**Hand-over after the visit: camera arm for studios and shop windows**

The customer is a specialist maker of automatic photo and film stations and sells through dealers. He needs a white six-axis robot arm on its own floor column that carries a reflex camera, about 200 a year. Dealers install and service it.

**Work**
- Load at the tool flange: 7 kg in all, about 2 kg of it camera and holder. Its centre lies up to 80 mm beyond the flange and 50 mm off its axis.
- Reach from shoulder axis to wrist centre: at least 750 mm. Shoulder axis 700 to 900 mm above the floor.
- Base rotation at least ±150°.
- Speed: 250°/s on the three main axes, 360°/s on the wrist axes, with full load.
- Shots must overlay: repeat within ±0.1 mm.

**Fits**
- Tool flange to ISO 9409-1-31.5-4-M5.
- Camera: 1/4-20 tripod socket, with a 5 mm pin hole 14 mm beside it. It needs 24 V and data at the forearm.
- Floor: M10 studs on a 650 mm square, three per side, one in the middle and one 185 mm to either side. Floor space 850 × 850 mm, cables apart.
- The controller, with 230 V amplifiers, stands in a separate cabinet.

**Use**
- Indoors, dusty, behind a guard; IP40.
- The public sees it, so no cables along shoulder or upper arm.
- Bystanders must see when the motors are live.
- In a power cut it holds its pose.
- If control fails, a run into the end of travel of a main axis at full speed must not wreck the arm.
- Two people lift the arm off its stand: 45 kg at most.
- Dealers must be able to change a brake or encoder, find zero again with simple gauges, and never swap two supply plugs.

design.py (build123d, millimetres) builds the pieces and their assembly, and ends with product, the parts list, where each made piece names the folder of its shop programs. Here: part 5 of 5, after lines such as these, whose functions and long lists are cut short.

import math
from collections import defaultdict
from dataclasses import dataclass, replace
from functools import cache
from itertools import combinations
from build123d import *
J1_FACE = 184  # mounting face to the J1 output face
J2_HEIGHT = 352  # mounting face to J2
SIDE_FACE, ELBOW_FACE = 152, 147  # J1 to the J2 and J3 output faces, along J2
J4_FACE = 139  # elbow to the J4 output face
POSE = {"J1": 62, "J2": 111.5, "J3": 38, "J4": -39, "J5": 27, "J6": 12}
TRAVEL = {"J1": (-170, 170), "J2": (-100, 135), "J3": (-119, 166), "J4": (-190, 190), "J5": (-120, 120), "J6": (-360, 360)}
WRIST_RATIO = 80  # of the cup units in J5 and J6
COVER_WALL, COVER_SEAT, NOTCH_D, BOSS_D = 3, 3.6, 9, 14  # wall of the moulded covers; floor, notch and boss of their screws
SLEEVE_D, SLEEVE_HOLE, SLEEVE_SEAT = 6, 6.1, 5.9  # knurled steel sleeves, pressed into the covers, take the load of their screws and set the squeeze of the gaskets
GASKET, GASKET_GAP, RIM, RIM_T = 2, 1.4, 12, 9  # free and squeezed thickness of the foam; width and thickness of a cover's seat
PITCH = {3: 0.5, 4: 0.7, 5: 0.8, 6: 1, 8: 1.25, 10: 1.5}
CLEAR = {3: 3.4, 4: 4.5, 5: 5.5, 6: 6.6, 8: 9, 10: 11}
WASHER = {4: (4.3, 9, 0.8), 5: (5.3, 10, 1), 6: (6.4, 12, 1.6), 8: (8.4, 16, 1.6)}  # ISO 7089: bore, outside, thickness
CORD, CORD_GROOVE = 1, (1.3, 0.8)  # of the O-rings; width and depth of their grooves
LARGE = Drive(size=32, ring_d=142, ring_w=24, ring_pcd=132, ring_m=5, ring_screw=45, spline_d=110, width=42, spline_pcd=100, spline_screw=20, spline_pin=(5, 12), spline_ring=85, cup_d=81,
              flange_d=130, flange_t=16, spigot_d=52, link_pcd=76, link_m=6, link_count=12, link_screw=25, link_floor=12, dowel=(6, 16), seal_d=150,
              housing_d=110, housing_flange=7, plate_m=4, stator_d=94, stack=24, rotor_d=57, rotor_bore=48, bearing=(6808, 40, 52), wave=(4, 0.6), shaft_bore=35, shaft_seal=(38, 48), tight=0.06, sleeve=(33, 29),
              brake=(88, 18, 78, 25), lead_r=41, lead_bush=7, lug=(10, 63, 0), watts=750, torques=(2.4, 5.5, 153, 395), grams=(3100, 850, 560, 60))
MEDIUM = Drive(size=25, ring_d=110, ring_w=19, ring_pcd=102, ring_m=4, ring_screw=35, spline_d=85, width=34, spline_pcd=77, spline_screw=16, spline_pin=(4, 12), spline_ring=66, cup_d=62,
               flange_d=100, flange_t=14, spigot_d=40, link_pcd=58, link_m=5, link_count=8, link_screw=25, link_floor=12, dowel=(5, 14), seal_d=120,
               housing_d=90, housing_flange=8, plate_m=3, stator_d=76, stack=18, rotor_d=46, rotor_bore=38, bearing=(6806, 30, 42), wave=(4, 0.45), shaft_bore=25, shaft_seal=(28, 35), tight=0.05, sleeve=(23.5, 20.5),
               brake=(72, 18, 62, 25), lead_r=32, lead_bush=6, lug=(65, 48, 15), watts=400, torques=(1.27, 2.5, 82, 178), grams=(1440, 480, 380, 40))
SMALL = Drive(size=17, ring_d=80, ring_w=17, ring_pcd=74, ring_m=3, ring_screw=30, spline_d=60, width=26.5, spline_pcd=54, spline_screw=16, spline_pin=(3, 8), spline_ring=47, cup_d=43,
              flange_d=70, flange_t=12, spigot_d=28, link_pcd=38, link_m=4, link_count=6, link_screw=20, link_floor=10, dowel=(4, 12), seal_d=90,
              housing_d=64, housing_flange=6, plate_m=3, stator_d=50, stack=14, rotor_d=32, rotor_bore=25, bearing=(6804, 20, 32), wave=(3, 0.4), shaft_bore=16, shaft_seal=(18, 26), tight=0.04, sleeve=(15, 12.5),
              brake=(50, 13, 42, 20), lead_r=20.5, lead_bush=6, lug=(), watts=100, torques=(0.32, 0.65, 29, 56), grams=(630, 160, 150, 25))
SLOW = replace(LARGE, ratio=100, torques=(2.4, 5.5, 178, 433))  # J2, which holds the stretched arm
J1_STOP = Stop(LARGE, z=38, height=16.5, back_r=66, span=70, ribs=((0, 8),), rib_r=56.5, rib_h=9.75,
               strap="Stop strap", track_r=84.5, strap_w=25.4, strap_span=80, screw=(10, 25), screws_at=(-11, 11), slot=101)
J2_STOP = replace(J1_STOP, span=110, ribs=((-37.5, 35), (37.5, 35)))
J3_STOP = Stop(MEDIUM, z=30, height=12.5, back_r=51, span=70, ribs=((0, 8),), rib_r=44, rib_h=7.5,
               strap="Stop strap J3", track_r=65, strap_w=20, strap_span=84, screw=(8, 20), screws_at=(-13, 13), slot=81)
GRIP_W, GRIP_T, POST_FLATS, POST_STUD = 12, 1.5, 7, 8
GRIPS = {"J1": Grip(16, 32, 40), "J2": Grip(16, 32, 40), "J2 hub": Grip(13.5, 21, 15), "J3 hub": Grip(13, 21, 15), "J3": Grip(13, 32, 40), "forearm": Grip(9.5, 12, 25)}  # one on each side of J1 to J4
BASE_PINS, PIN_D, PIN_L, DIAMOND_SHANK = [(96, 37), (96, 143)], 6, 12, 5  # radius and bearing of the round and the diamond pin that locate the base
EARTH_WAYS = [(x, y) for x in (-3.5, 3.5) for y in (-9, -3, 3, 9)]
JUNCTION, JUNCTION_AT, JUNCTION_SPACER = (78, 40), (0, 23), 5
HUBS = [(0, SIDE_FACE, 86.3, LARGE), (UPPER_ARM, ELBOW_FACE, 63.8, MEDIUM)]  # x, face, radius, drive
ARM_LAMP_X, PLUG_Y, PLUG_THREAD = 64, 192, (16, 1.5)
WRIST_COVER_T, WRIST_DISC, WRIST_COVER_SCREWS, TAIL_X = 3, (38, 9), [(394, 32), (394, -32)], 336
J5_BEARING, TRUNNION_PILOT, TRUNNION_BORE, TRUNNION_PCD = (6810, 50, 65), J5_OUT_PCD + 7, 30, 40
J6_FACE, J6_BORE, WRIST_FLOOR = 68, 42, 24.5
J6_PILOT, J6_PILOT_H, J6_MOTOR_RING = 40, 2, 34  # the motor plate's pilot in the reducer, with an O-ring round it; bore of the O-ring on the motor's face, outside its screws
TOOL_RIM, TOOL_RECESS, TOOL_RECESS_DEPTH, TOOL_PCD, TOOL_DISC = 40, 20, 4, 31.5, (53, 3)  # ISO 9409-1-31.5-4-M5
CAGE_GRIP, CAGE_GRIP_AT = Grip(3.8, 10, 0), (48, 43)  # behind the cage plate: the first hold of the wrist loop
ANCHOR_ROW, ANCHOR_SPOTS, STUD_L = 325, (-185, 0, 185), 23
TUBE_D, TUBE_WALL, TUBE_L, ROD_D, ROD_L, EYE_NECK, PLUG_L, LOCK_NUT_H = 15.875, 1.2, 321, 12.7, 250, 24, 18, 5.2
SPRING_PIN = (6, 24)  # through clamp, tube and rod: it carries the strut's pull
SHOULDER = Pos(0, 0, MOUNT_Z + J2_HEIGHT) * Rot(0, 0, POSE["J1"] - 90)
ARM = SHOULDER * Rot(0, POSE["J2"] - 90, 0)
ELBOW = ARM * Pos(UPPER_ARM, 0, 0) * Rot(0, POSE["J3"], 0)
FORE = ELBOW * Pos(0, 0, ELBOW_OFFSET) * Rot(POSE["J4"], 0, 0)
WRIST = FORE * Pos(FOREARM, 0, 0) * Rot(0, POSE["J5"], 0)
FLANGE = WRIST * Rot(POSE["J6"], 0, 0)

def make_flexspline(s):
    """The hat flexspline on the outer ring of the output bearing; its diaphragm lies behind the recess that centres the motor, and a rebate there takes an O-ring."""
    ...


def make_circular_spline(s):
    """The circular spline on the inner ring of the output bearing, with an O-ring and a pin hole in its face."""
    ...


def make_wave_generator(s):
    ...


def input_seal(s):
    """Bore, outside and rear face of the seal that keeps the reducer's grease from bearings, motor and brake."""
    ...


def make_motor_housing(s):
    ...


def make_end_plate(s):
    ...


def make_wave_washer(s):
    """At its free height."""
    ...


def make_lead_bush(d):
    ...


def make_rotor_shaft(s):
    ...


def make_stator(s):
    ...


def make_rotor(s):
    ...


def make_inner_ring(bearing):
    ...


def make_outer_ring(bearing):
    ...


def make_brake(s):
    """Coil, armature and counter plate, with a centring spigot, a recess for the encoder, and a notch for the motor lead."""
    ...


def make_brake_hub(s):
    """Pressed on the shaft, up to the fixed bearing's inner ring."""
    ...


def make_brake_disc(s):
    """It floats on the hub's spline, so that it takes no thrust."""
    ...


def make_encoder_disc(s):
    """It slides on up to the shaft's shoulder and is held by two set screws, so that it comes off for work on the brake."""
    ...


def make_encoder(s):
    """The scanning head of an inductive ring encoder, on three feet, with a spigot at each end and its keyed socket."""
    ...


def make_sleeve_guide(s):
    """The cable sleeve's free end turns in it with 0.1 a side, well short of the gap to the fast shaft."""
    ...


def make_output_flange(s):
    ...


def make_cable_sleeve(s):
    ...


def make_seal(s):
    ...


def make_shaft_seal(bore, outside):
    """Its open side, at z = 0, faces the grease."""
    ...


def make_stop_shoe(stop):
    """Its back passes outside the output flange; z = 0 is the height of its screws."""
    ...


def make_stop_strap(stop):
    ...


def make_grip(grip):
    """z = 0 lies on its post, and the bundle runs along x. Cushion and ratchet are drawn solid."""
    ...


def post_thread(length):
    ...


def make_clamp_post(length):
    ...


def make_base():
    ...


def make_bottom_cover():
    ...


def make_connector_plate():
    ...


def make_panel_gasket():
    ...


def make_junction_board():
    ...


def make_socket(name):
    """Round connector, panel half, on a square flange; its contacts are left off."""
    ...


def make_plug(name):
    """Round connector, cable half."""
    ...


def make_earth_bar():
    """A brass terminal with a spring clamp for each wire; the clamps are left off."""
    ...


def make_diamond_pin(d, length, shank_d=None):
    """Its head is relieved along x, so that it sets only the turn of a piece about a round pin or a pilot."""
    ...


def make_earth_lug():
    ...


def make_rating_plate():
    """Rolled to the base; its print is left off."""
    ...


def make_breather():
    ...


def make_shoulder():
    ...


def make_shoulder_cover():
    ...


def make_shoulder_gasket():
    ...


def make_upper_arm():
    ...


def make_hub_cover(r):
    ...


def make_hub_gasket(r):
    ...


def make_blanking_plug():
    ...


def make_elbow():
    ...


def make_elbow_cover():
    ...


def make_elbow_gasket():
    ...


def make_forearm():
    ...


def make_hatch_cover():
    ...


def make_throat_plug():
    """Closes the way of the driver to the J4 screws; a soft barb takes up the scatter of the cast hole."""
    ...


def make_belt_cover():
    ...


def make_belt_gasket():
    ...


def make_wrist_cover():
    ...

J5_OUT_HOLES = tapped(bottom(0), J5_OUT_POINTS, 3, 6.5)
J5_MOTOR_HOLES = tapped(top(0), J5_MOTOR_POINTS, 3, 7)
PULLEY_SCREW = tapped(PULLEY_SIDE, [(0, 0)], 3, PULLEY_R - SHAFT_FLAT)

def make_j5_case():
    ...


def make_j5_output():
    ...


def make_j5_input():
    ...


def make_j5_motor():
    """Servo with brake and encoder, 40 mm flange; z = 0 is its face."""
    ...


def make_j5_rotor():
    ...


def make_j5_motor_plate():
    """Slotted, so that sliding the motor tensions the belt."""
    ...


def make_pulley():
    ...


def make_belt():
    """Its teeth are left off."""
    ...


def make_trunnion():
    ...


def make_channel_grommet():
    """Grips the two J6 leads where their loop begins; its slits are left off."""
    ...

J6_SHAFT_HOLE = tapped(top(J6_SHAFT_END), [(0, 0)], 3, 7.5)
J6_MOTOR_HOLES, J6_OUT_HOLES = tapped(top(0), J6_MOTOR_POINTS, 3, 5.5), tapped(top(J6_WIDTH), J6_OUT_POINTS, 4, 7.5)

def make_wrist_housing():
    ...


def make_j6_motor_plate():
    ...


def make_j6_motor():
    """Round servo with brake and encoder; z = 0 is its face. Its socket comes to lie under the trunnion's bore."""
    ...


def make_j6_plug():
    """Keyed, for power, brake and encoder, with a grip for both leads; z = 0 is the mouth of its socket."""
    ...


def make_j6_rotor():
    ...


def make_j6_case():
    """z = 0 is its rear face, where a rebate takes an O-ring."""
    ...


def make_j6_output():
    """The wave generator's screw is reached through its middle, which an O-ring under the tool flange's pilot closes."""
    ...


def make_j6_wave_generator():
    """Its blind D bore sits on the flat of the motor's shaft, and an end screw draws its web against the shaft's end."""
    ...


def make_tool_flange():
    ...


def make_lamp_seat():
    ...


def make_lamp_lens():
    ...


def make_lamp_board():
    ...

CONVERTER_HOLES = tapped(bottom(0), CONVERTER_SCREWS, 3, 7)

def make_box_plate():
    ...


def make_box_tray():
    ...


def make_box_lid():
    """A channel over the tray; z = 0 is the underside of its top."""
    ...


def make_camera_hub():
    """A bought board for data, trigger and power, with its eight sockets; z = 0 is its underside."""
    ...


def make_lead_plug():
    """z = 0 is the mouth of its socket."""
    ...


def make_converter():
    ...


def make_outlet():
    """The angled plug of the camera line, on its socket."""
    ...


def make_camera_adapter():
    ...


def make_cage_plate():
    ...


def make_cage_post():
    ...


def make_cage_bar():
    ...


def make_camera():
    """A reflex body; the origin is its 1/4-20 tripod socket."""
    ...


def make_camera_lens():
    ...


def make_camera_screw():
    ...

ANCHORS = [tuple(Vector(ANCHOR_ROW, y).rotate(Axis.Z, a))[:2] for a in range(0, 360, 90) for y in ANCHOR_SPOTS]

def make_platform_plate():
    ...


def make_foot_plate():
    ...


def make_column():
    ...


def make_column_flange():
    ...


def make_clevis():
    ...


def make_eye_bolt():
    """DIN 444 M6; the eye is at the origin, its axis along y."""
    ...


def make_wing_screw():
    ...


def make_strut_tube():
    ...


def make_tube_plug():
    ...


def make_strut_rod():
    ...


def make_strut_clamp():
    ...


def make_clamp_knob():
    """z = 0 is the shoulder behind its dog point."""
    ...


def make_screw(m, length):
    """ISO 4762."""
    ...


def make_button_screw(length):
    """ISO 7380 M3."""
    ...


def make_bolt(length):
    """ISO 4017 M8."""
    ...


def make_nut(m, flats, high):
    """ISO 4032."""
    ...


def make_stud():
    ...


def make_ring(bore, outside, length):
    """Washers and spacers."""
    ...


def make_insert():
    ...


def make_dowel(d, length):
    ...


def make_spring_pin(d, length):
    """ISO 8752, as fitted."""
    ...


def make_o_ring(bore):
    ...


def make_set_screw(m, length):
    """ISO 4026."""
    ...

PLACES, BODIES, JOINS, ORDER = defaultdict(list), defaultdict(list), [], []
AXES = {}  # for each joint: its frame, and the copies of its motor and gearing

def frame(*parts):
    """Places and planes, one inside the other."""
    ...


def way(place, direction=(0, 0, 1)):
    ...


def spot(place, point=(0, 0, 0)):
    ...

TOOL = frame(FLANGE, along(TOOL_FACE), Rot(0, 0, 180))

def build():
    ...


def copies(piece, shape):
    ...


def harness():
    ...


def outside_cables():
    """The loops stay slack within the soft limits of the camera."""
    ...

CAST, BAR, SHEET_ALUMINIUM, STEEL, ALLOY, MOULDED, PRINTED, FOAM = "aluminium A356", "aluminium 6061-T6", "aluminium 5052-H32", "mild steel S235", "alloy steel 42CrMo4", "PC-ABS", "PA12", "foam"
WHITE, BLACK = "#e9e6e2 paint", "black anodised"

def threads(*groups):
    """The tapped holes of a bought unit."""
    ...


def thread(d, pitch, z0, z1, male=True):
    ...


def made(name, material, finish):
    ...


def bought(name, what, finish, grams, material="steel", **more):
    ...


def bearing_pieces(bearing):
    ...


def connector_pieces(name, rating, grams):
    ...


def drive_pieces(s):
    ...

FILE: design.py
def pieces():
    table = {}
    for names, material, finish in (
            (("Base", "Shoulder", "Upper arm", "Elbow", "Forearm"), CAST, WHITE),
            (("Shoulder cover", "Elbow cover", "J2 hub cover", "J3 hub cover", "Belt cover", "Wrist cover"), MOULDED, WHITE), (("Lamp seat",), PRINTED, WHITE),
            (("Shoulder gasket", "Elbow gasket", "J2 hub gasket", "J3 hub gasket", "Belt gasket", "Panel gasket"), FOAM, "grey rubber"),
            (("Platform plate", "Foot plate", "Column", "Column flange", "Clevis", "Strut tube", "Tube plug", "Strut rod"), STEEL, WHITE),
            (("Wrist housing", "Strut clamp", "Box plate", "Connector plate"), BAR, WHITE),
            (("Camera adapter", "Cage plate", "Cage post", "Cage bar"), BAR, BLACK),
            (("Junction board", "Lamp board"), "FR4", "green plastic"),
            (("Stop shoe J1", "Stop shoe J2", "Stop shoe J3"), ALLOY, "blackened steel"), (("Stop strap", "Stop strap J3"), STEEL, WHITE), (("Bottom cover", "Hatch cover"), SHEET_ALUMINIUM, WHITE),
            (("J6 motor plate",), BAR, BLACK), (("J5 motor plate",), STEEL, "zinc steel"), (("Trunnion",), "steel C45", "blackened steel"), (("Tool flange",), "stainless steel 303", "stainless steel"),
            (("Box lid",), SHEET_ALUMINIUM, "#f2f1f4 paint"), (("Rating plate",), SHEET_ALUMINIUM, BLACK), (("Box tray",), PRINTED, "black plastic"), (("Lamp lens",), "PC", "#9c1018 plastic")):
        for name in names:
            table |= made(name, material, finish)
    for s in (LARGE, SLOW, MEDIUM, SMALL):
        table |= drive_pieces(s)
    j5_gear, j6_gear = f"strain wave reducer size 17, {WRIST_RATIO}:1, flat cup unit with input shaft, 19 N m, 29 N m peak", f"strain wave reducer size 14, {WRIST_RATIO}:1, cup unit, 11 N m, 23 N m peak"
    fitted = "with brake, battery-less absolute encoder and a thermal protector that reports through it"
    j5_servo, j6_servo = f"servo motor 40 mm, 230 V 100 W, 0.32 N m, to 6000 rpm, {fitted}", f"servo motor 40 mm round, 230 V 60 W, 0.19 N m, to 8000 rpm, with an oil seal on its shaft, {fitted}"
    camera = "reflex camera with 24 mm lens"
    for piece in (
            bought("J5 reducer case", j5_gear, "steel", 260), bought("J5 reducer output", j5_gear, "steel", 130, threads=threads(J5_OUT_HOLES)), bought("J5 reducer input", j5_gear, "steel", 80),
            bought("J5 motor", j5_servo, "black paint", 520, threads=threads(J5_MOTOR_HOLES)), bought("J5 motor rotor", j5_servo, "steel", 110),
            bought("Pulley", "toothed pulley HTD 3M, 24 teeth, bore 8", "aluminium", 10, "aluminium", threads=threads(PULLEY_SCREW)), bought("Belt", "toothed belt HTD 318-3M-6", "black rubber", 5, "rubber"),
            bought("J6 reducer case", j6_gear, "blackened steel", 190), bought("J6 reducer output", j6_gear, "steel", 110, threads=threads(J6_OUT_HOLES)), bought("J6 wave generator", j6_gear, "steel", 45),
            bought("J6 motor", j6_servo, "black paint", 330, threads=threads(J6_MOTOR_HOLES)), bought("J6 motor rotor", j6_servo, "steel", 70, threads=threads(J6_SHAFT_HOLE)),
            bought("J6 plug", "keyed latching plug, 10 poles, 500 V 3 A", "black plastic", 5, "PA6"), bearing_pieces(J5_BEARING),
            connector_pieces("Power", "shell 20, 28 poles, keyed, 500 V 13 A, pins on the arm, earth first", 60),
            connector_pieces("Signal", "shell 18, 32 poles, keyed, 60 V 5 A, sleeves on the arm", 45),
            bought("Earth bar", f"earth terminal bar, {len(EARTH_WAYS)} spring clamps to 2.5 mm2", "brass", 32, "brass"), bought("Diamond pin", f"diamond locating pin, head {PIN_D} g6, shank {DIAMOND_SHANK} m6, hardened and ground", "steel", 2),
            bought("Outlet", "angled plug on an M16 panel socket", "nickel", 120, "brass", threads=[thread(*PLUG_THREAD, 0, -7)]),
            bought("Breather", "breather vent M8 with an angled stem", "blackened steel", 14, threads=[thread(8, PITCH[8], 0, -6)]),
            bought("Blanking plug", "blanking plug M16x1.5", "black plastic", 2, "PA6", threads=[thread(*PLUG_THREAD, 0, -6)]), bought("Throat plug", "push-in plug 50", "white plastic", 6, "TPE"),
            bought("Camera hub", "camera hub board, 9 V 3 W, eight sockets", "#20204a plastic", 60, "FR4"), bought("Lead plug", "round push-pull locking plug 5.5 mm", "nickel", 8, "brass"),
            bought("Converter", "DC converter 24 V to 9 V 20 W, cased", "white plastic", 45, "ABS", threads=threads(CONVERTER_HOLES)),
            bought("Camera", camera, "black plastic", 1000, "PC", threads=[thread(6.35, 1.27, 0, 6, False)]), bought("Camera lens", camera, "#151517 plastic", 380, "PC"),
            bought("Camera screw", "camera thumb screw 1/4-20 UNC", "blackened steel", 14, threads=[thread(6.35, 1.27, -6, -13)]),
            bought("Eye bolt", "eye bolt DIN 444 B M6x35, class 8.8", "zinc steel", 13, threads=[thread(6, 1, 17, 35)]), bought("Wing screw", "wing screw M6x25", "blackened steel", 14, threads=[thread(6, 1, 0, -25)]),
            bought("Clamp knob", "star knob M6x9 with a 4 x 6 dog point", "white plastic", 8, threads=[thread(6, 1, 0, 9)]), bought("Large washer M10", "washer ISO 7093 M10", "zinc steel", 12),
            *[bought(f"Lead bush {d}", f"rubber cable bush for a {d} mm hole", "black rubber", 0.3, "rubber NBR") for d in (6, 7)],
            *[bought(grip.name, f"ratchet P clamp with a rubber cushion, closed to {grip.bore:g}", "black plastic", 0.3 * grip.bore, "PA6") for grip in (*GRIPS.values(), CAGE_GRIP)],
            *[bought(f"Clamp post {grip.post}", f"hexagon standoff M4 x {grip.post}, male and female", "zinc steel", 0.3 * grip.post, threads=[thread(4, PITCH[4], 0, -POST_STUD), *threads(post_thread(grip.post))])
              for grip in GRIPS.values()],
            bought("Spring pin", "slotted spring pin ISO 8752 {} x {}".format(*SPRING_PIN), "blackened steel", 3.3, "spring steel"), bought("Channel grommet", "slit cable grommet for two leads, 16 x 7", "black rubber", 1, "rubber NBR"),
            bought("Cover sleeve", "knurled compression limiter 4.5 x 6 x 5", "stainless steel", 0.5), bought("Panel sleeve", "spacer ring 4.5 x 6 x 1.4", "stainless steel", 0.14),
            bought("Earth lug", "ring terminal M4, earth lug with a toothed ring", "tin", 1, "copper"),
            *[bought(f"Spacer {length}", f"spacer sleeve M{m} x {length}", "aluminium", 0.4, "aluminium") for m, length in ((3, 5), (4, 3))]):
        table |= piece
    for name, standard in (("Nut M6", "ISO4032 M6"), ("Nut M8", "ISO4032 M8"), ("Bolt M8x16", "ISO4017 M8x16"), ("Nut M10", "ISO4032 M10"), ("Anchor stud", f"ROD M10x{STUD_L}"), ("Insert", "INSERT M3x4")):
        table[name] = {"bought": standard}
    for name in PLACES:
        kind, _, size = name.rpartition(" ")
        if kind == "O-ring":
            table[name] = {"bought": f"ORING {size}x{CORD}"}
        if standard := {"Screw": "ISO4762", "Button screw": "ISO7380", "Set screw": "ISO4026", "Dowel": "ISO2338", "Washer": "ISO7089"}.get(kind):
            table[name] = {"bought": f"{standard} {size}"} | ({"finish": "stainless steel"} if kind == "Button screw" or size == "M4x12" else {})
    return table


def joints():
    links = ["stand", "shoulder", "upper arm", "elbow", "forearm", "wrist", "flange"]
    x, y, z = (1, 0, 0), (0, 1, 0), (0, 0, 1)
    lines = [(frame(SHOULDER, Pos(0, 0, J1_FACE - J2_HEIGHT)), z), (ARM * Pos(0, SIDE_FACE), y), (ELBOW * Pos(0, ELBOW_FACE), y), (FORE * Pos(J4_FACE, 0), x), (WRIST, y), (FLANGE * Pos(J6_FACE, 0), x)]
    out = [{"name": name, "type": "hinge", "on": on, "moves": moves, "at": spot(place), "axis": way(place, axis), "range": [end - POSE[name] for end in TRAVEL[name]]}
           for name, on, moves, (place, axis) in zip(POSE, links, links[1:], lines)]
    rotors = [(f"{name} rotor", AXES[name].get("body", {"J5": "forearm", "J6": "wrist"}.get(name)), AXES[name]["motor"]) for name in POSE] + [("J5 input", "forearm", AXES["J5"]["input"])]
    return out + [{"name": name, "type": "hinge", "on": on, "moves": name, "at": spot(place), "axis": way(place)} for name, on, place in rotors]


if __name__ == "__main__":
    build()
    assembly = Compound(children=[
        *copies("Platform plate", make_platform_plate()),  # Platform plate
        *copies("Clevis", make_clevis()),  # Clevis
        *copies("Column flange", make_column_flange()),  # Column flange
        *copies("Column", make_column()),  # Column
        *copies("Foot plate", make_foot_plate()),  # Foot plate
        *copies("Strut tube", make_strut_tube()),  # Strut tube
        *copies("Tube plug", make_tube_plug()),  # Tube plug
        *copies("Eye bolt", make_eye_bolt()),  # Eye bolt
        *copies("Strut clamp", make_strut_clamp()),  # Strut clamp
        *copies("Strut rod", make_strut_rod()),  # Strut rod
        *copies("Spring pin", make_spring_pin(*SPRING_PIN)),  # Spring pin
        *copies("Clamp knob", make_clamp_knob()),  # Clamp knob
        *copies("Wing screw", make_wing_screw()),  # Wing screw
        *copies("Diamond pin", make_diamond_pin(PIN_D, PIN_L, DIAMOND_SHANK)),  # Diamond pin
        *copies("Diamond pin 3x8", make_diamond_pin(*SMALL.spline_pin)),  # Diamond pin 3x8
        *copies("Diamond pin 4x12", make_diamond_pin(*MEDIUM.spline_pin)),  # Diamond pin 4x12
        *copies("Diamond pin 5x12", make_diamond_pin(*LARGE.spline_pin)),  # Diamond pin 5x12
        *copies("Base", make_base()),  # Base
        *copies("Bottom cover", make_bottom_cover()),  # Bottom cover
        *copies("Motor housing 32", make_motor_housing(LARGE)),  # Motor housing 32
        *copies("Stator 32", make_stator(LARGE)),  # Stator 32
        *copies("Rotor shaft 32", make_rotor_shaft(LARGE)),  # Rotor shaft 32
        *copies("Rotor 32", make_rotor(LARGE)),  # Rotor 32
        *copies("Bearing 6808 inner ring", make_inner_ring(LARGE.bearing)),  # Bearing 6808 inner ring
        *copies("Bearing 6808 outer ring", make_outer_ring(LARGE.bearing)),  # Bearing 6808 outer ring
        *copies("Wave washer 32", make_wave_washer(LARGE)),  # Wave washer 32
        *copies("End plate 32", make_end_plate(LARGE)),  # End plate 32
        *copies("Lead bush 7", make_lead_bush(7)),  # Lead bush 7
        *copies("Brake 32", make_brake(LARGE)),  # Brake 32
        *copies("Brake disc 32", make_brake_disc(LARGE)),  # Brake disc 32
        *copies("Brake hub 32", make_brake_hub(LARGE)),  # Brake hub 32
        *copies("Encoder disc 32", make_encoder_disc(LARGE)),  # Encoder disc 32
        *copies("Encoder 32", make_encoder(LARGE)),  # Encoder 32
        *copies("Sleeve guide 32", make_sleeve_guide(LARGE)),  # Sleeve guide 32
        *copies("Earth lug", make_earth_lug()),  # Earth lug
        *copies("Flexspline 32", make_flexspline(LARGE)),  # Flexspline 32
        *copies("Circular spline 32", make_circular_spline(LARGE)),  # Circular spline 32
        *copies("Wave generator 32", make_wave_generator(LARGE)),  # Wave generator 32
        *copies("Flexspline 32x100", make_flexspline(SLOW)),  # Flexspline 32x100
        *copies("Circular spline 32x100", make_circular_spline(SLOW)),  # Circular spline 32x100
        *copies("Wave generator 32x100", make_wave_generator(SLOW)),  # Wave generator 32x100
        *copies("Stop shoe J1", make_stop_shoe(J1_STOP)),  # Stop shoe J1
        *copies("Stop shoe J2", make_stop_shoe(J2_STOP)),  # Stop shoe J2
        *copies("Stop strap", make_stop_strap(J1_STOP)),  # Stop strap
        *copies("Output flange 32", make_output_flange(LARGE)),  # Output flange 32
        *copies("Shaft seal 32", make_shaft_seal(*LARGE.shaft_seal)),  # Shaft seal 32
        *copies("Input seal 32", make_shaft_seal(*input_seal(LARGE)[:2])),  # Input seal 32
        *copies("Cable sleeve 32", make_cable_sleeve(LARGE)),  # Cable sleeve 32
        *copies("Harness clamp 16x32", make_grip(GRIPS["J1"])),  # Harness clamp 16x32
        *copies("Harness clamp 13.5x21", make_grip(GRIPS["J2 hub"])),  # Harness clamp 13.5x21
        *copies("Harness clamp 13x21", make_grip(GRIPS["J3 hub"])),  # Harness clamp 13x21
        *copies("Harness clamp 13x32", make_grip(GRIPS["J3"])),  # Harness clamp 13x32
        *copies("Harness clamp 9.5x12", make_grip(GRIPS["forearm"])),  # Harness clamp 9.5x12
        *copies("Harness clamp 3.8x10", make_grip(CAGE_GRIP)),  # Harness clamp 3.8x10
        *copies("Clamp post 15", make_clamp_post(15)),  # Clamp post 15
        *copies("Clamp post 25", make_clamp_post(25)),  # Clamp post 25
        *copies("Clamp post 40", make_clamp_post(40)),  # Clamp post 40
        *copies("Seal 32", make_seal(LARGE)),  # Seal 32
        *copies("Panel gasket", make_panel_gasket()),  # Panel gasket
        *copies("Panel sleeve", make_ring(CLEAR[4], SLEEVE_D, GASKET_GAP)),  # Panel sleeve
        *copies("Connector plate", make_connector_plate()),  # Connector plate
        *copies("Power socket", make_socket("Power")),  # Power socket
        *copies("Signal socket", make_socket("Signal")),  # Signal socket
        *copies("Earth bar", make_earth_bar()),  # Earth bar
        *copies("Junction board", make_junction_board()),  # Junction board
        *copies("Power plug", make_plug("Power")),  # Power plug
        *copies("Signal plug", make_plug("Signal")),  # Signal plug
        *copies("Breather", make_breather()),  # Breather
        *copies("Rating plate", make_rating_plate()),  # Rating plate
        *copies("Shoulder", make_shoulder()),  # Shoulder
        *copies("Upper arm", make_upper_arm()),  # Upper arm
        *copies("Elbow", make_elbow()),  # Elbow
        *copies("Motor housing 17", make_motor_housing(SMALL)),  # Motor housing 17
        *copies("Stator 17", make_stator(SMALL)),  # Stator 17
        *copies("Rotor shaft 17", make_rotor_shaft(SMALL)),  # Rotor shaft 17
        *copies("Rotor 17", make_rotor(SMALL)),  # Rotor 17
        *copies("Bearing 6804 inner ring", make_inner_ring(SMALL.bearing)),  # Bearing 6804 inner ring
        *copies("Bearing 6804 outer ring", make_outer_ring(SMALL.bearing)),  # Bearing 6804 outer ring
        *copies("Wave washer 17", make_wave_washer(SMALL)),  # Wave washer 17
        *copies("End plate 17", make_end_plate(SMALL)),  # End plate 17
        *copies("Lead bush 6", make_lead_bush(6)),  # Lead bush 6
        *copies("Brake 17", make_brake(SMALL)),  # Brake 17
        *copies("Brake disc 17", make_brake_disc(SMALL)),  # Brake disc 17
        *copies("Brake hub 17", make_brake_hub(SMALL)),  # Brake hub 17
        *copies("Encoder disc 17", make_encoder_disc(SMALL)),  # Encoder disc 17
        *copies("Encoder 17", make_encoder(SMALL)),  # Encoder 17
        *copies("Sleeve guide 17", make_sleeve_guide(SMALL)),  # Sleeve guide 17
        *copies("Flexspline 17", make_flexspline(SMALL)),  # Flexspline 17
        *copies("Circular spline 17", make_circular_spline(SMALL)),  # Circular spline 17
        *copies("Wave generator 17", make_wave_generator(SMALL)),  # Wave generator 17
        *copies("Output flange 17", make_output_flange(SMALL)),  # Output flange 17
        *copies("Shaft seal 17", make_shaft_seal(*SMALL.shaft_seal)),  # Shaft seal 17
        *copies("Input seal 17", make_shaft_seal(*input_seal(SMALL)[:2])),  # Input seal 17
        *copies("Cable sleeve 17", make_cable_sleeve(SMALL)),  # Cable sleeve 17
        *copies("Seal 17", make_seal(SMALL)),  # Seal 17
        *copies("Motor housing 25", make_motor_housing(MEDIUM)),  # Motor housing 25
        *copies("Stator 25", make_stator(MEDIUM)),  # Stator 25
        *copies("Rotor shaft 25", make_rotor_shaft(MEDIUM)),  # Rotor shaft 25
        *copies("Rotor 25", make_rotor(MEDIUM)),  # Rotor 25
        *copies("Bearing 6806 inner ring", make_inner_ring(MEDIUM.bearing)),  # Bearing 6806 inner ring
        *copies("Bearing 6806 outer ring", make_outer_ring(MEDIUM.bearing)),  # Bearing 6806 outer ring
        *copies("Wave washer 25", make_wave_washer(MEDIUM)),  # Wave washer 25
        *copies("End plate 25", make_end_plate(MEDIUM)),  # End plate 25
        *copies("Brake 25", make_brake(MEDIUM)),  # Brake 25
        *copies("Brake disc 25", make_brake_disc(MEDIUM)),  # Brake disc 25
        *copies("Brake hub 25", make_brake_hub(MEDIUM)),  # Brake hub 25
        *copies("Encoder disc 25", make_encoder_disc(MEDIUM)),  # Encoder disc 25
        *copies("Encoder 25", make_encoder(MEDIUM)),  # Encoder 25
        *copies("Sleeve guide 25", make_sleeve_guide(MEDIUM)),  # Sleeve guide 25
        *copies("Flexspline 25", make_flexspline(MEDIUM)),  # Flexspline 25
        *copies("Circular spline 25", make_circular_spline(MEDIUM)),  # Circular spline 25
        *copies("Wave generator 25", make_wave_generator(MEDIUM)),  # Wave generator 25
        *copies("Stop shoe J3", make_stop_shoe(J3_STOP)),  # Stop shoe J3
        *copies("Stop strap J3", make_stop_strap(J3_STOP)),  # Stop strap J3
        *copies("Output flange 25", make_output_flange(MEDIUM)),  # Output flange 25
        *copies("Shaft seal 25", make_shaft_seal(*MEDIUM.shaft_seal)),  # Shaft seal 25
        *copies("Input seal 25", make_shaft_seal(*input_seal(MEDIUM)[:2])),  # Input seal 25
        *copies("Cable sleeve 25", make_cable_sleeve(MEDIUM)),  # Cable sleeve 25
        *copies("Seal 25", make_seal(MEDIUM)),  # Seal 25
        *copies("Forearm", make_forearm()),  # Forearm
        *copies("Hatch cover", make_hatch_cover()),  # Hatch cover
        *copies("Throat plug", make_throat_plug()),  # Throat plug
        *copies("Channel grommet", make_channel_grommet()),  # Channel grommet
        *copies("Wrist housing", make_wrist_housing()),  # Wrist housing
        *copies("J5 reducer case", make_j5_case()),  # J5 reducer case
        *copies("J5 reducer output", make_j5_output()),  # J5 reducer output
        *copies("J5 reducer input", make_j5_input()),  # J5 reducer input
        *copies("Trunnion", make_trunnion()),  # Trunnion
        *copies("Bearing 6810 inner ring", make_inner_ring(J5_BEARING)),  # Bearing 6810 inner ring
        *copies("Bearing 6810 outer ring", make_outer_ring(J5_BEARING)),  # Bearing 6810 outer ring
        *copies("J5 motor", make_j5_motor()),  # J5 motor
        *copies("J5 motor rotor", make_j5_rotor()),  # J5 motor rotor
        *copies("J5 motor plate", make_j5_motor_plate()),  # J5 motor plate
        *copies("Pulley", make_pulley()),  # Pulley
        *copies("Belt", make_belt()),  # Belt
        *copies("J6 motor", make_j6_motor()),  # J6 motor
        *copies("J6 motor rotor", make_j6_rotor()),  # J6 motor rotor
        *copies("J6 motor plate", make_j6_motor_plate()),  # J6 motor plate
        *copies("J6 plug", make_j6_plug()),  # J6 plug
        *copies("J6 reducer case", make_j6_case()),  # J6 reducer case
        *copies("J6 reducer output", make_j6_output()),  # J6 reducer output
        *copies("J6 wave generator", make_j6_wave_generator()),  # J6 wave generator
        *copies("Tool flange", make_tool_flange()),  # Tool flange
        *copies("Shoulder gasket", make_shoulder_gasket()),  # Shoulder gasket
        *copies("Shoulder cover", make_shoulder_cover()),  # Shoulder cover
        *copies("Cover sleeve", make_ring(CLEAR[4], SLEEVE_D, GASKET_GAP + COVER_SEAT)),  # Cover sleeve
        *copies("Lamp seat", make_lamp_seat()),  # Lamp seat
        *copies("Lamp board", make_lamp_board()),  # Lamp board
        *copies("Lamp lens", make_lamp_lens()),  # Lamp lens
        *copies("J2 hub gasket", make_hub_gasket(HUBS[0][2])),  # J2 hub gasket
        *copies("J2 hub cover", make_hub_cover(HUBS[0][2])),  # J2 hub cover
        *copies("J3 hub gasket", make_hub_gasket(HUBS[1][2])),  # J3 hub gasket
        *copies("J3 hub cover", make_hub_cover(HUBS[1][2])),  # J3 hub cover
        *copies("Blanking plug", make_blanking_plug()),  # Blanking plug
        *copies("Elbow gasket", make_elbow_gasket()),  # Elbow gasket
        *copies("Elbow cover", make_elbow_cover()),  # Elbow cover
        *copies("Belt gasket", make_belt_gasket()),  # Belt gasket
        *copies("Belt cover", make_belt_cover()),  # Belt cover
        *copies("Wrist cover", make_wrist_cover()),  # Wrist cover
        *copies("Outlet", make_outlet()),  # Outlet
        *copies("Box plate", make_box_plate()),  # Box plate
        *copies("Converter", make_converter()),  # Converter
        *copies("Box tray", make_box_tray()),  # Box tray
        *copies("Camera hub", make_camera_hub()),  # Camera hub
        *copies("Box lid", make_box_lid()),  # Box lid
        *copies("Lead plug", make_lead_plug()),  # Lead plug
        *copies("Camera adapter", make_camera_adapter()),  # Camera adapter
        *copies("Cage plate", make_cage_plate()),  # Cage plate
        *copies("Cage post", make_cage_post()),  # Cage post
        *copies("Camera", make_camera()),  # Camera
        *copies("Camera lens", make_camera_lens()),  # Camera lens
        *copies("Camera screw", make_camera_screw()),  # Camera screw
        *copies("Cage bar", make_cage_bar()),  # Cage bar
        *copies("Anchor stud", make_stud()),  # Anchor stud
        *copies("Bolt M8x16", make_bolt(16)),  # Bolt M8x16
        *copies("Button screw M3x6", make_button_screw(6)),  # Button screw M3x6
        *copies("Button screw M3x8", make_button_screw(8)),  # Button screw M3x8
        *copies("Dowel 4x12", make_dowel(4, 12)),  # Dowel 4x12
        *copies("Dowel 5x12", make_dowel(5, 12)),  # Dowel 5x12
        *copies("Dowel 5x14", make_dowel(5, 14)),  # Dowel 5x14
        *copies("Dowel 6x12", make_dowel(PIN_D, PIN_L)),  # Dowel 6x12
        *copies("Dowel 6x16", make_dowel(6, 16)),  # Dowel 6x16
        *copies("Insert", make_insert()),  # Insert
        *copies("Large washer M10", make_ring(10.5, 30, 2.5)),  # Large washer M10
        *copies("Nut M6", make_nut(6, 10, LOCK_NUT_H)),  # Nut M6
        *copies("Nut M8", make_nut(8, 13, 6.8)),  # Nut M8
        *copies("Nut M10", make_nut(10, 16, 8.4)),  # Nut M10
        *copies("O-ring 12", make_o_ring(12)),  # O-ring 12
        *copies("O-ring 34", make_o_ring(J6_MOTOR_RING)),  # O-ring 34
        *copies("O-ring 40", make_o_ring(J6_PILOT)),  # O-ring 40
        *copies("O-ring 47", make_o_ring(47)),  # O-ring 47
        *copies("O-ring 66", make_o_ring(66)),  # O-ring 66
        *copies("O-ring 85", make_o_ring(85)),  # O-ring 85
        *copies("O-ring 92", make_o_ring(92)),  # O-ring 92
        *copies("O-ring 120", make_o_ring(120)),  # O-ring 120
        *copies("Screw M3x8", make_screw(3, 8)),  # Screw M3x8
        *copies("Screw M3x10", make_screw(3, 10)),  # Screw M3x10
        *copies("Screw M3x12", make_screw(3, 12)),  # Screw M3x12
        *copies("Screw M3x16", make_screw(3, 16)),  # Screw M3x16
        *copies("Screw M3x20", make_screw(3, 20)),  # Screw M3x20
        *copies("Screw M3x25", make_screw(3, 25)),  # Screw M3x25
        *copies("Screw M3x30", make_screw(3, 30)),  # Screw M3x30
        *copies("Screw M4x8", make_screw(4, 8)),  # Screw M4x8
        *copies("Screw M4x10", make_screw(4, 10)),  # Screw M4x10
        *copies("Screw M4x12", make_screw(4, 12)),  # Screw M4x12
        *copies("Screw M4x16", make_screw(4, 16)),  # Screw M4x16
        *copies("Screw M4x20", make_screw(4, 20)),  # Screw M4x20
        *copies("Screw M4x35", make_screw(4, 35)),  # Screw M4x35
        *copies("Screw M5x20", make_screw(5, 20)),  # Screw M5x20
        *copies("Screw M5x25", make_screw(5, 25)),  # Screw M5x25
        *copies("Screw M5x35", make_screw(5, 35)),  # Screw M5x35
        *copies("Screw M5x45", make_screw(5, 45)),  # Screw M5x45
        *copies("Screw M6x25", make_screw(6, 25)),  # Screw M6x25
        *copies("Screw M8x20", make_screw(8, 20)),  # Screw M8x20
        *copies("Screw M8x45", make_screw(8, 45)),  # Screw M8x45
        *copies("Screw M10x25", make_screw(10, 25)),  # Screw M10x25
        *copies("Set screw M3x5", make_set_screw(3, 5)),  # Set screw M3x5
        *copies("Set screw M4x5", make_set_screw(4, 5)),  # Set screw M4x5
        *copies("Spacer 3", make_ring(4.3, 9, WRIST_COVER_T)),  # Spacer 3
        *copies("Spacer 5", make_ring(3.2, 5, JUNCTION_SPACER)),  # Spacer 5
        *copies("Washer M4", make_ring(*WASHER[4])),  # Washer M4
        *copies("Washer M5", make_ring(*WASHER[5])),  # Washer M5
        *copies("Washer M6", make_ring(*WASHER[6])),  # Washer M6
        *copies("Washer M8", make_ring(*WASHER[8])),  # Washer M8
    ])

    product = {
        "name": "Six-axis camera arm on a braced column",
        "yearly": 200,
        "pieces": pieces(),
        "bodies": dict(BODIES),
        "joins": JOINS,
        "joints": joints(),
        "couples": [*[{"follows": f"{name} rotor", "drive": name, "ratio": ratio, "between": AXES[name]["gear"], "unit": True}
                      for name, ratio in (("J1", LARGE.ratio + 1), ("J2", SLOW.ratio + 1), ("J3", -MEDIUM.ratio - 1), ("J4", SMALL.ratio + 1), ("J6", -WRIST_RATIO))],
                    {"follows": "J5 input", "drive": "J5", "ratio": -WRIST_RATIO, "between": AXES["J5"]["gear"], "unit": True},
                    {"follows": "J5 rotor", "drive": "J5 input", "between": AXES["J5"]["pulleys"], "belt": AXES["J5"]["belt"]}],
        # Motor torque x ratio x 0.75 (0.7 in the wrist), and no more than the reducer bears. The arm is not force-limited: it runs behind a guard.
        "drives": [{"joint": name, "by": AXES[name]["by"], "rated": rated, "peak": peak, "speed": speed, "brake": True}
                   for name, rated, peak, speed in (("J1", 145, 280, 350), ("J2", 178, 280, 285), ("J3", 77, 150, 375), ("J4", 19, 50, 410), ("J5", 17, 29, 410), ("J6", 10, 23, 600))],
        "tools": [{"on": "Tool flange-1", "at": spot(TOOL), "payload_kg": 5}],  # 7 kg with the camera and cage that are drawn
        # Rails, from the controller in its own cabinet, which holds the mains fuse and whose two-channel stop circuit cuts the amplifiers and the brake supply:
        #   motor phases, 230 V amplifiers, power socket (24 poles of 13 A, two to each phase of J1 and J2): J1 and J2 4 A (12 A for a second), J3 2.6 A (8 A), J4 and J5 1 A (3 A), J6 0.6 A (2 A); one orange cable each
        #   protective earth, power socket (2 poles): green wires to the earth bar's eight clamps, and from it to the J1 to J3 motors, the upper arm, and the earth cores of the J5 and J6 cables;
        #     J5's core also goes to the forearm's earth screw; J4 is bolted bare into the elbow, and the J6 motor into the wrist
        #   brakes, 24 V 0.35 A each, signal socket (7 poles): one black lead each for J1 to J4; for J5 and J6 a screened pair, which joins the motor cable behind the sockets
        #   encoders, 5 V 0.8 A and six RS-485 pairs, one to each amplifier, with their screen, signal socket (15 poles), grey lead, fuse on the junction board: one violet lead each, whose screen has a pole in its plug and is earthed
        #     through the board's screws and spacers; on the cell there, those of J1 to J4 go on counting turns with the power off
        #   winding sensors: a white pair from each PT1000 to its encoder, inside the motor on J5 and J6; the amplifier reads the temperature with the angle, and trips at 120 C
        #   lamps, 24 V 40 mA while the motors are on, signal socket (2 poles), by a second fuse on the junction board: one red lead each
        #   camera, 24 V 1 A and data, signal socket (6 poles): the blue line to the forearm outlet, then to the hub, which feeds the converter and sends its 9 V down the wrapped loops
        "cables": harness() + outside_cables(),
        "order": ORDER,
        "show": [{"move": {"J2": -50, "J3": -10, "J5": -30, "J1": 30}, "seconds": 1.5}, {"move": {"J1": -110, "J4": 39, "J6": -50}, "seconds": 2}, {"light": True, "seconds": 0.4},
                 {"move": {"J1": -145, "J2": -75, "J3": 30, "J5": 25, "J6": 30}, "seconds": 1.2}, {"move": dict.fromkeys(POSE, 0), "seconds": 2}],
        "stands": False,
        "mounted": ["Platform plate-1", *[f"Anchor stud-{k + 1}" for k in range(len(ANCHORS))]],
        "spec": {"grams": 98000,
                 "mates": [["Tool flange-1", f"PCD {TOOL_PCD}"]], "ip": 40},
    }
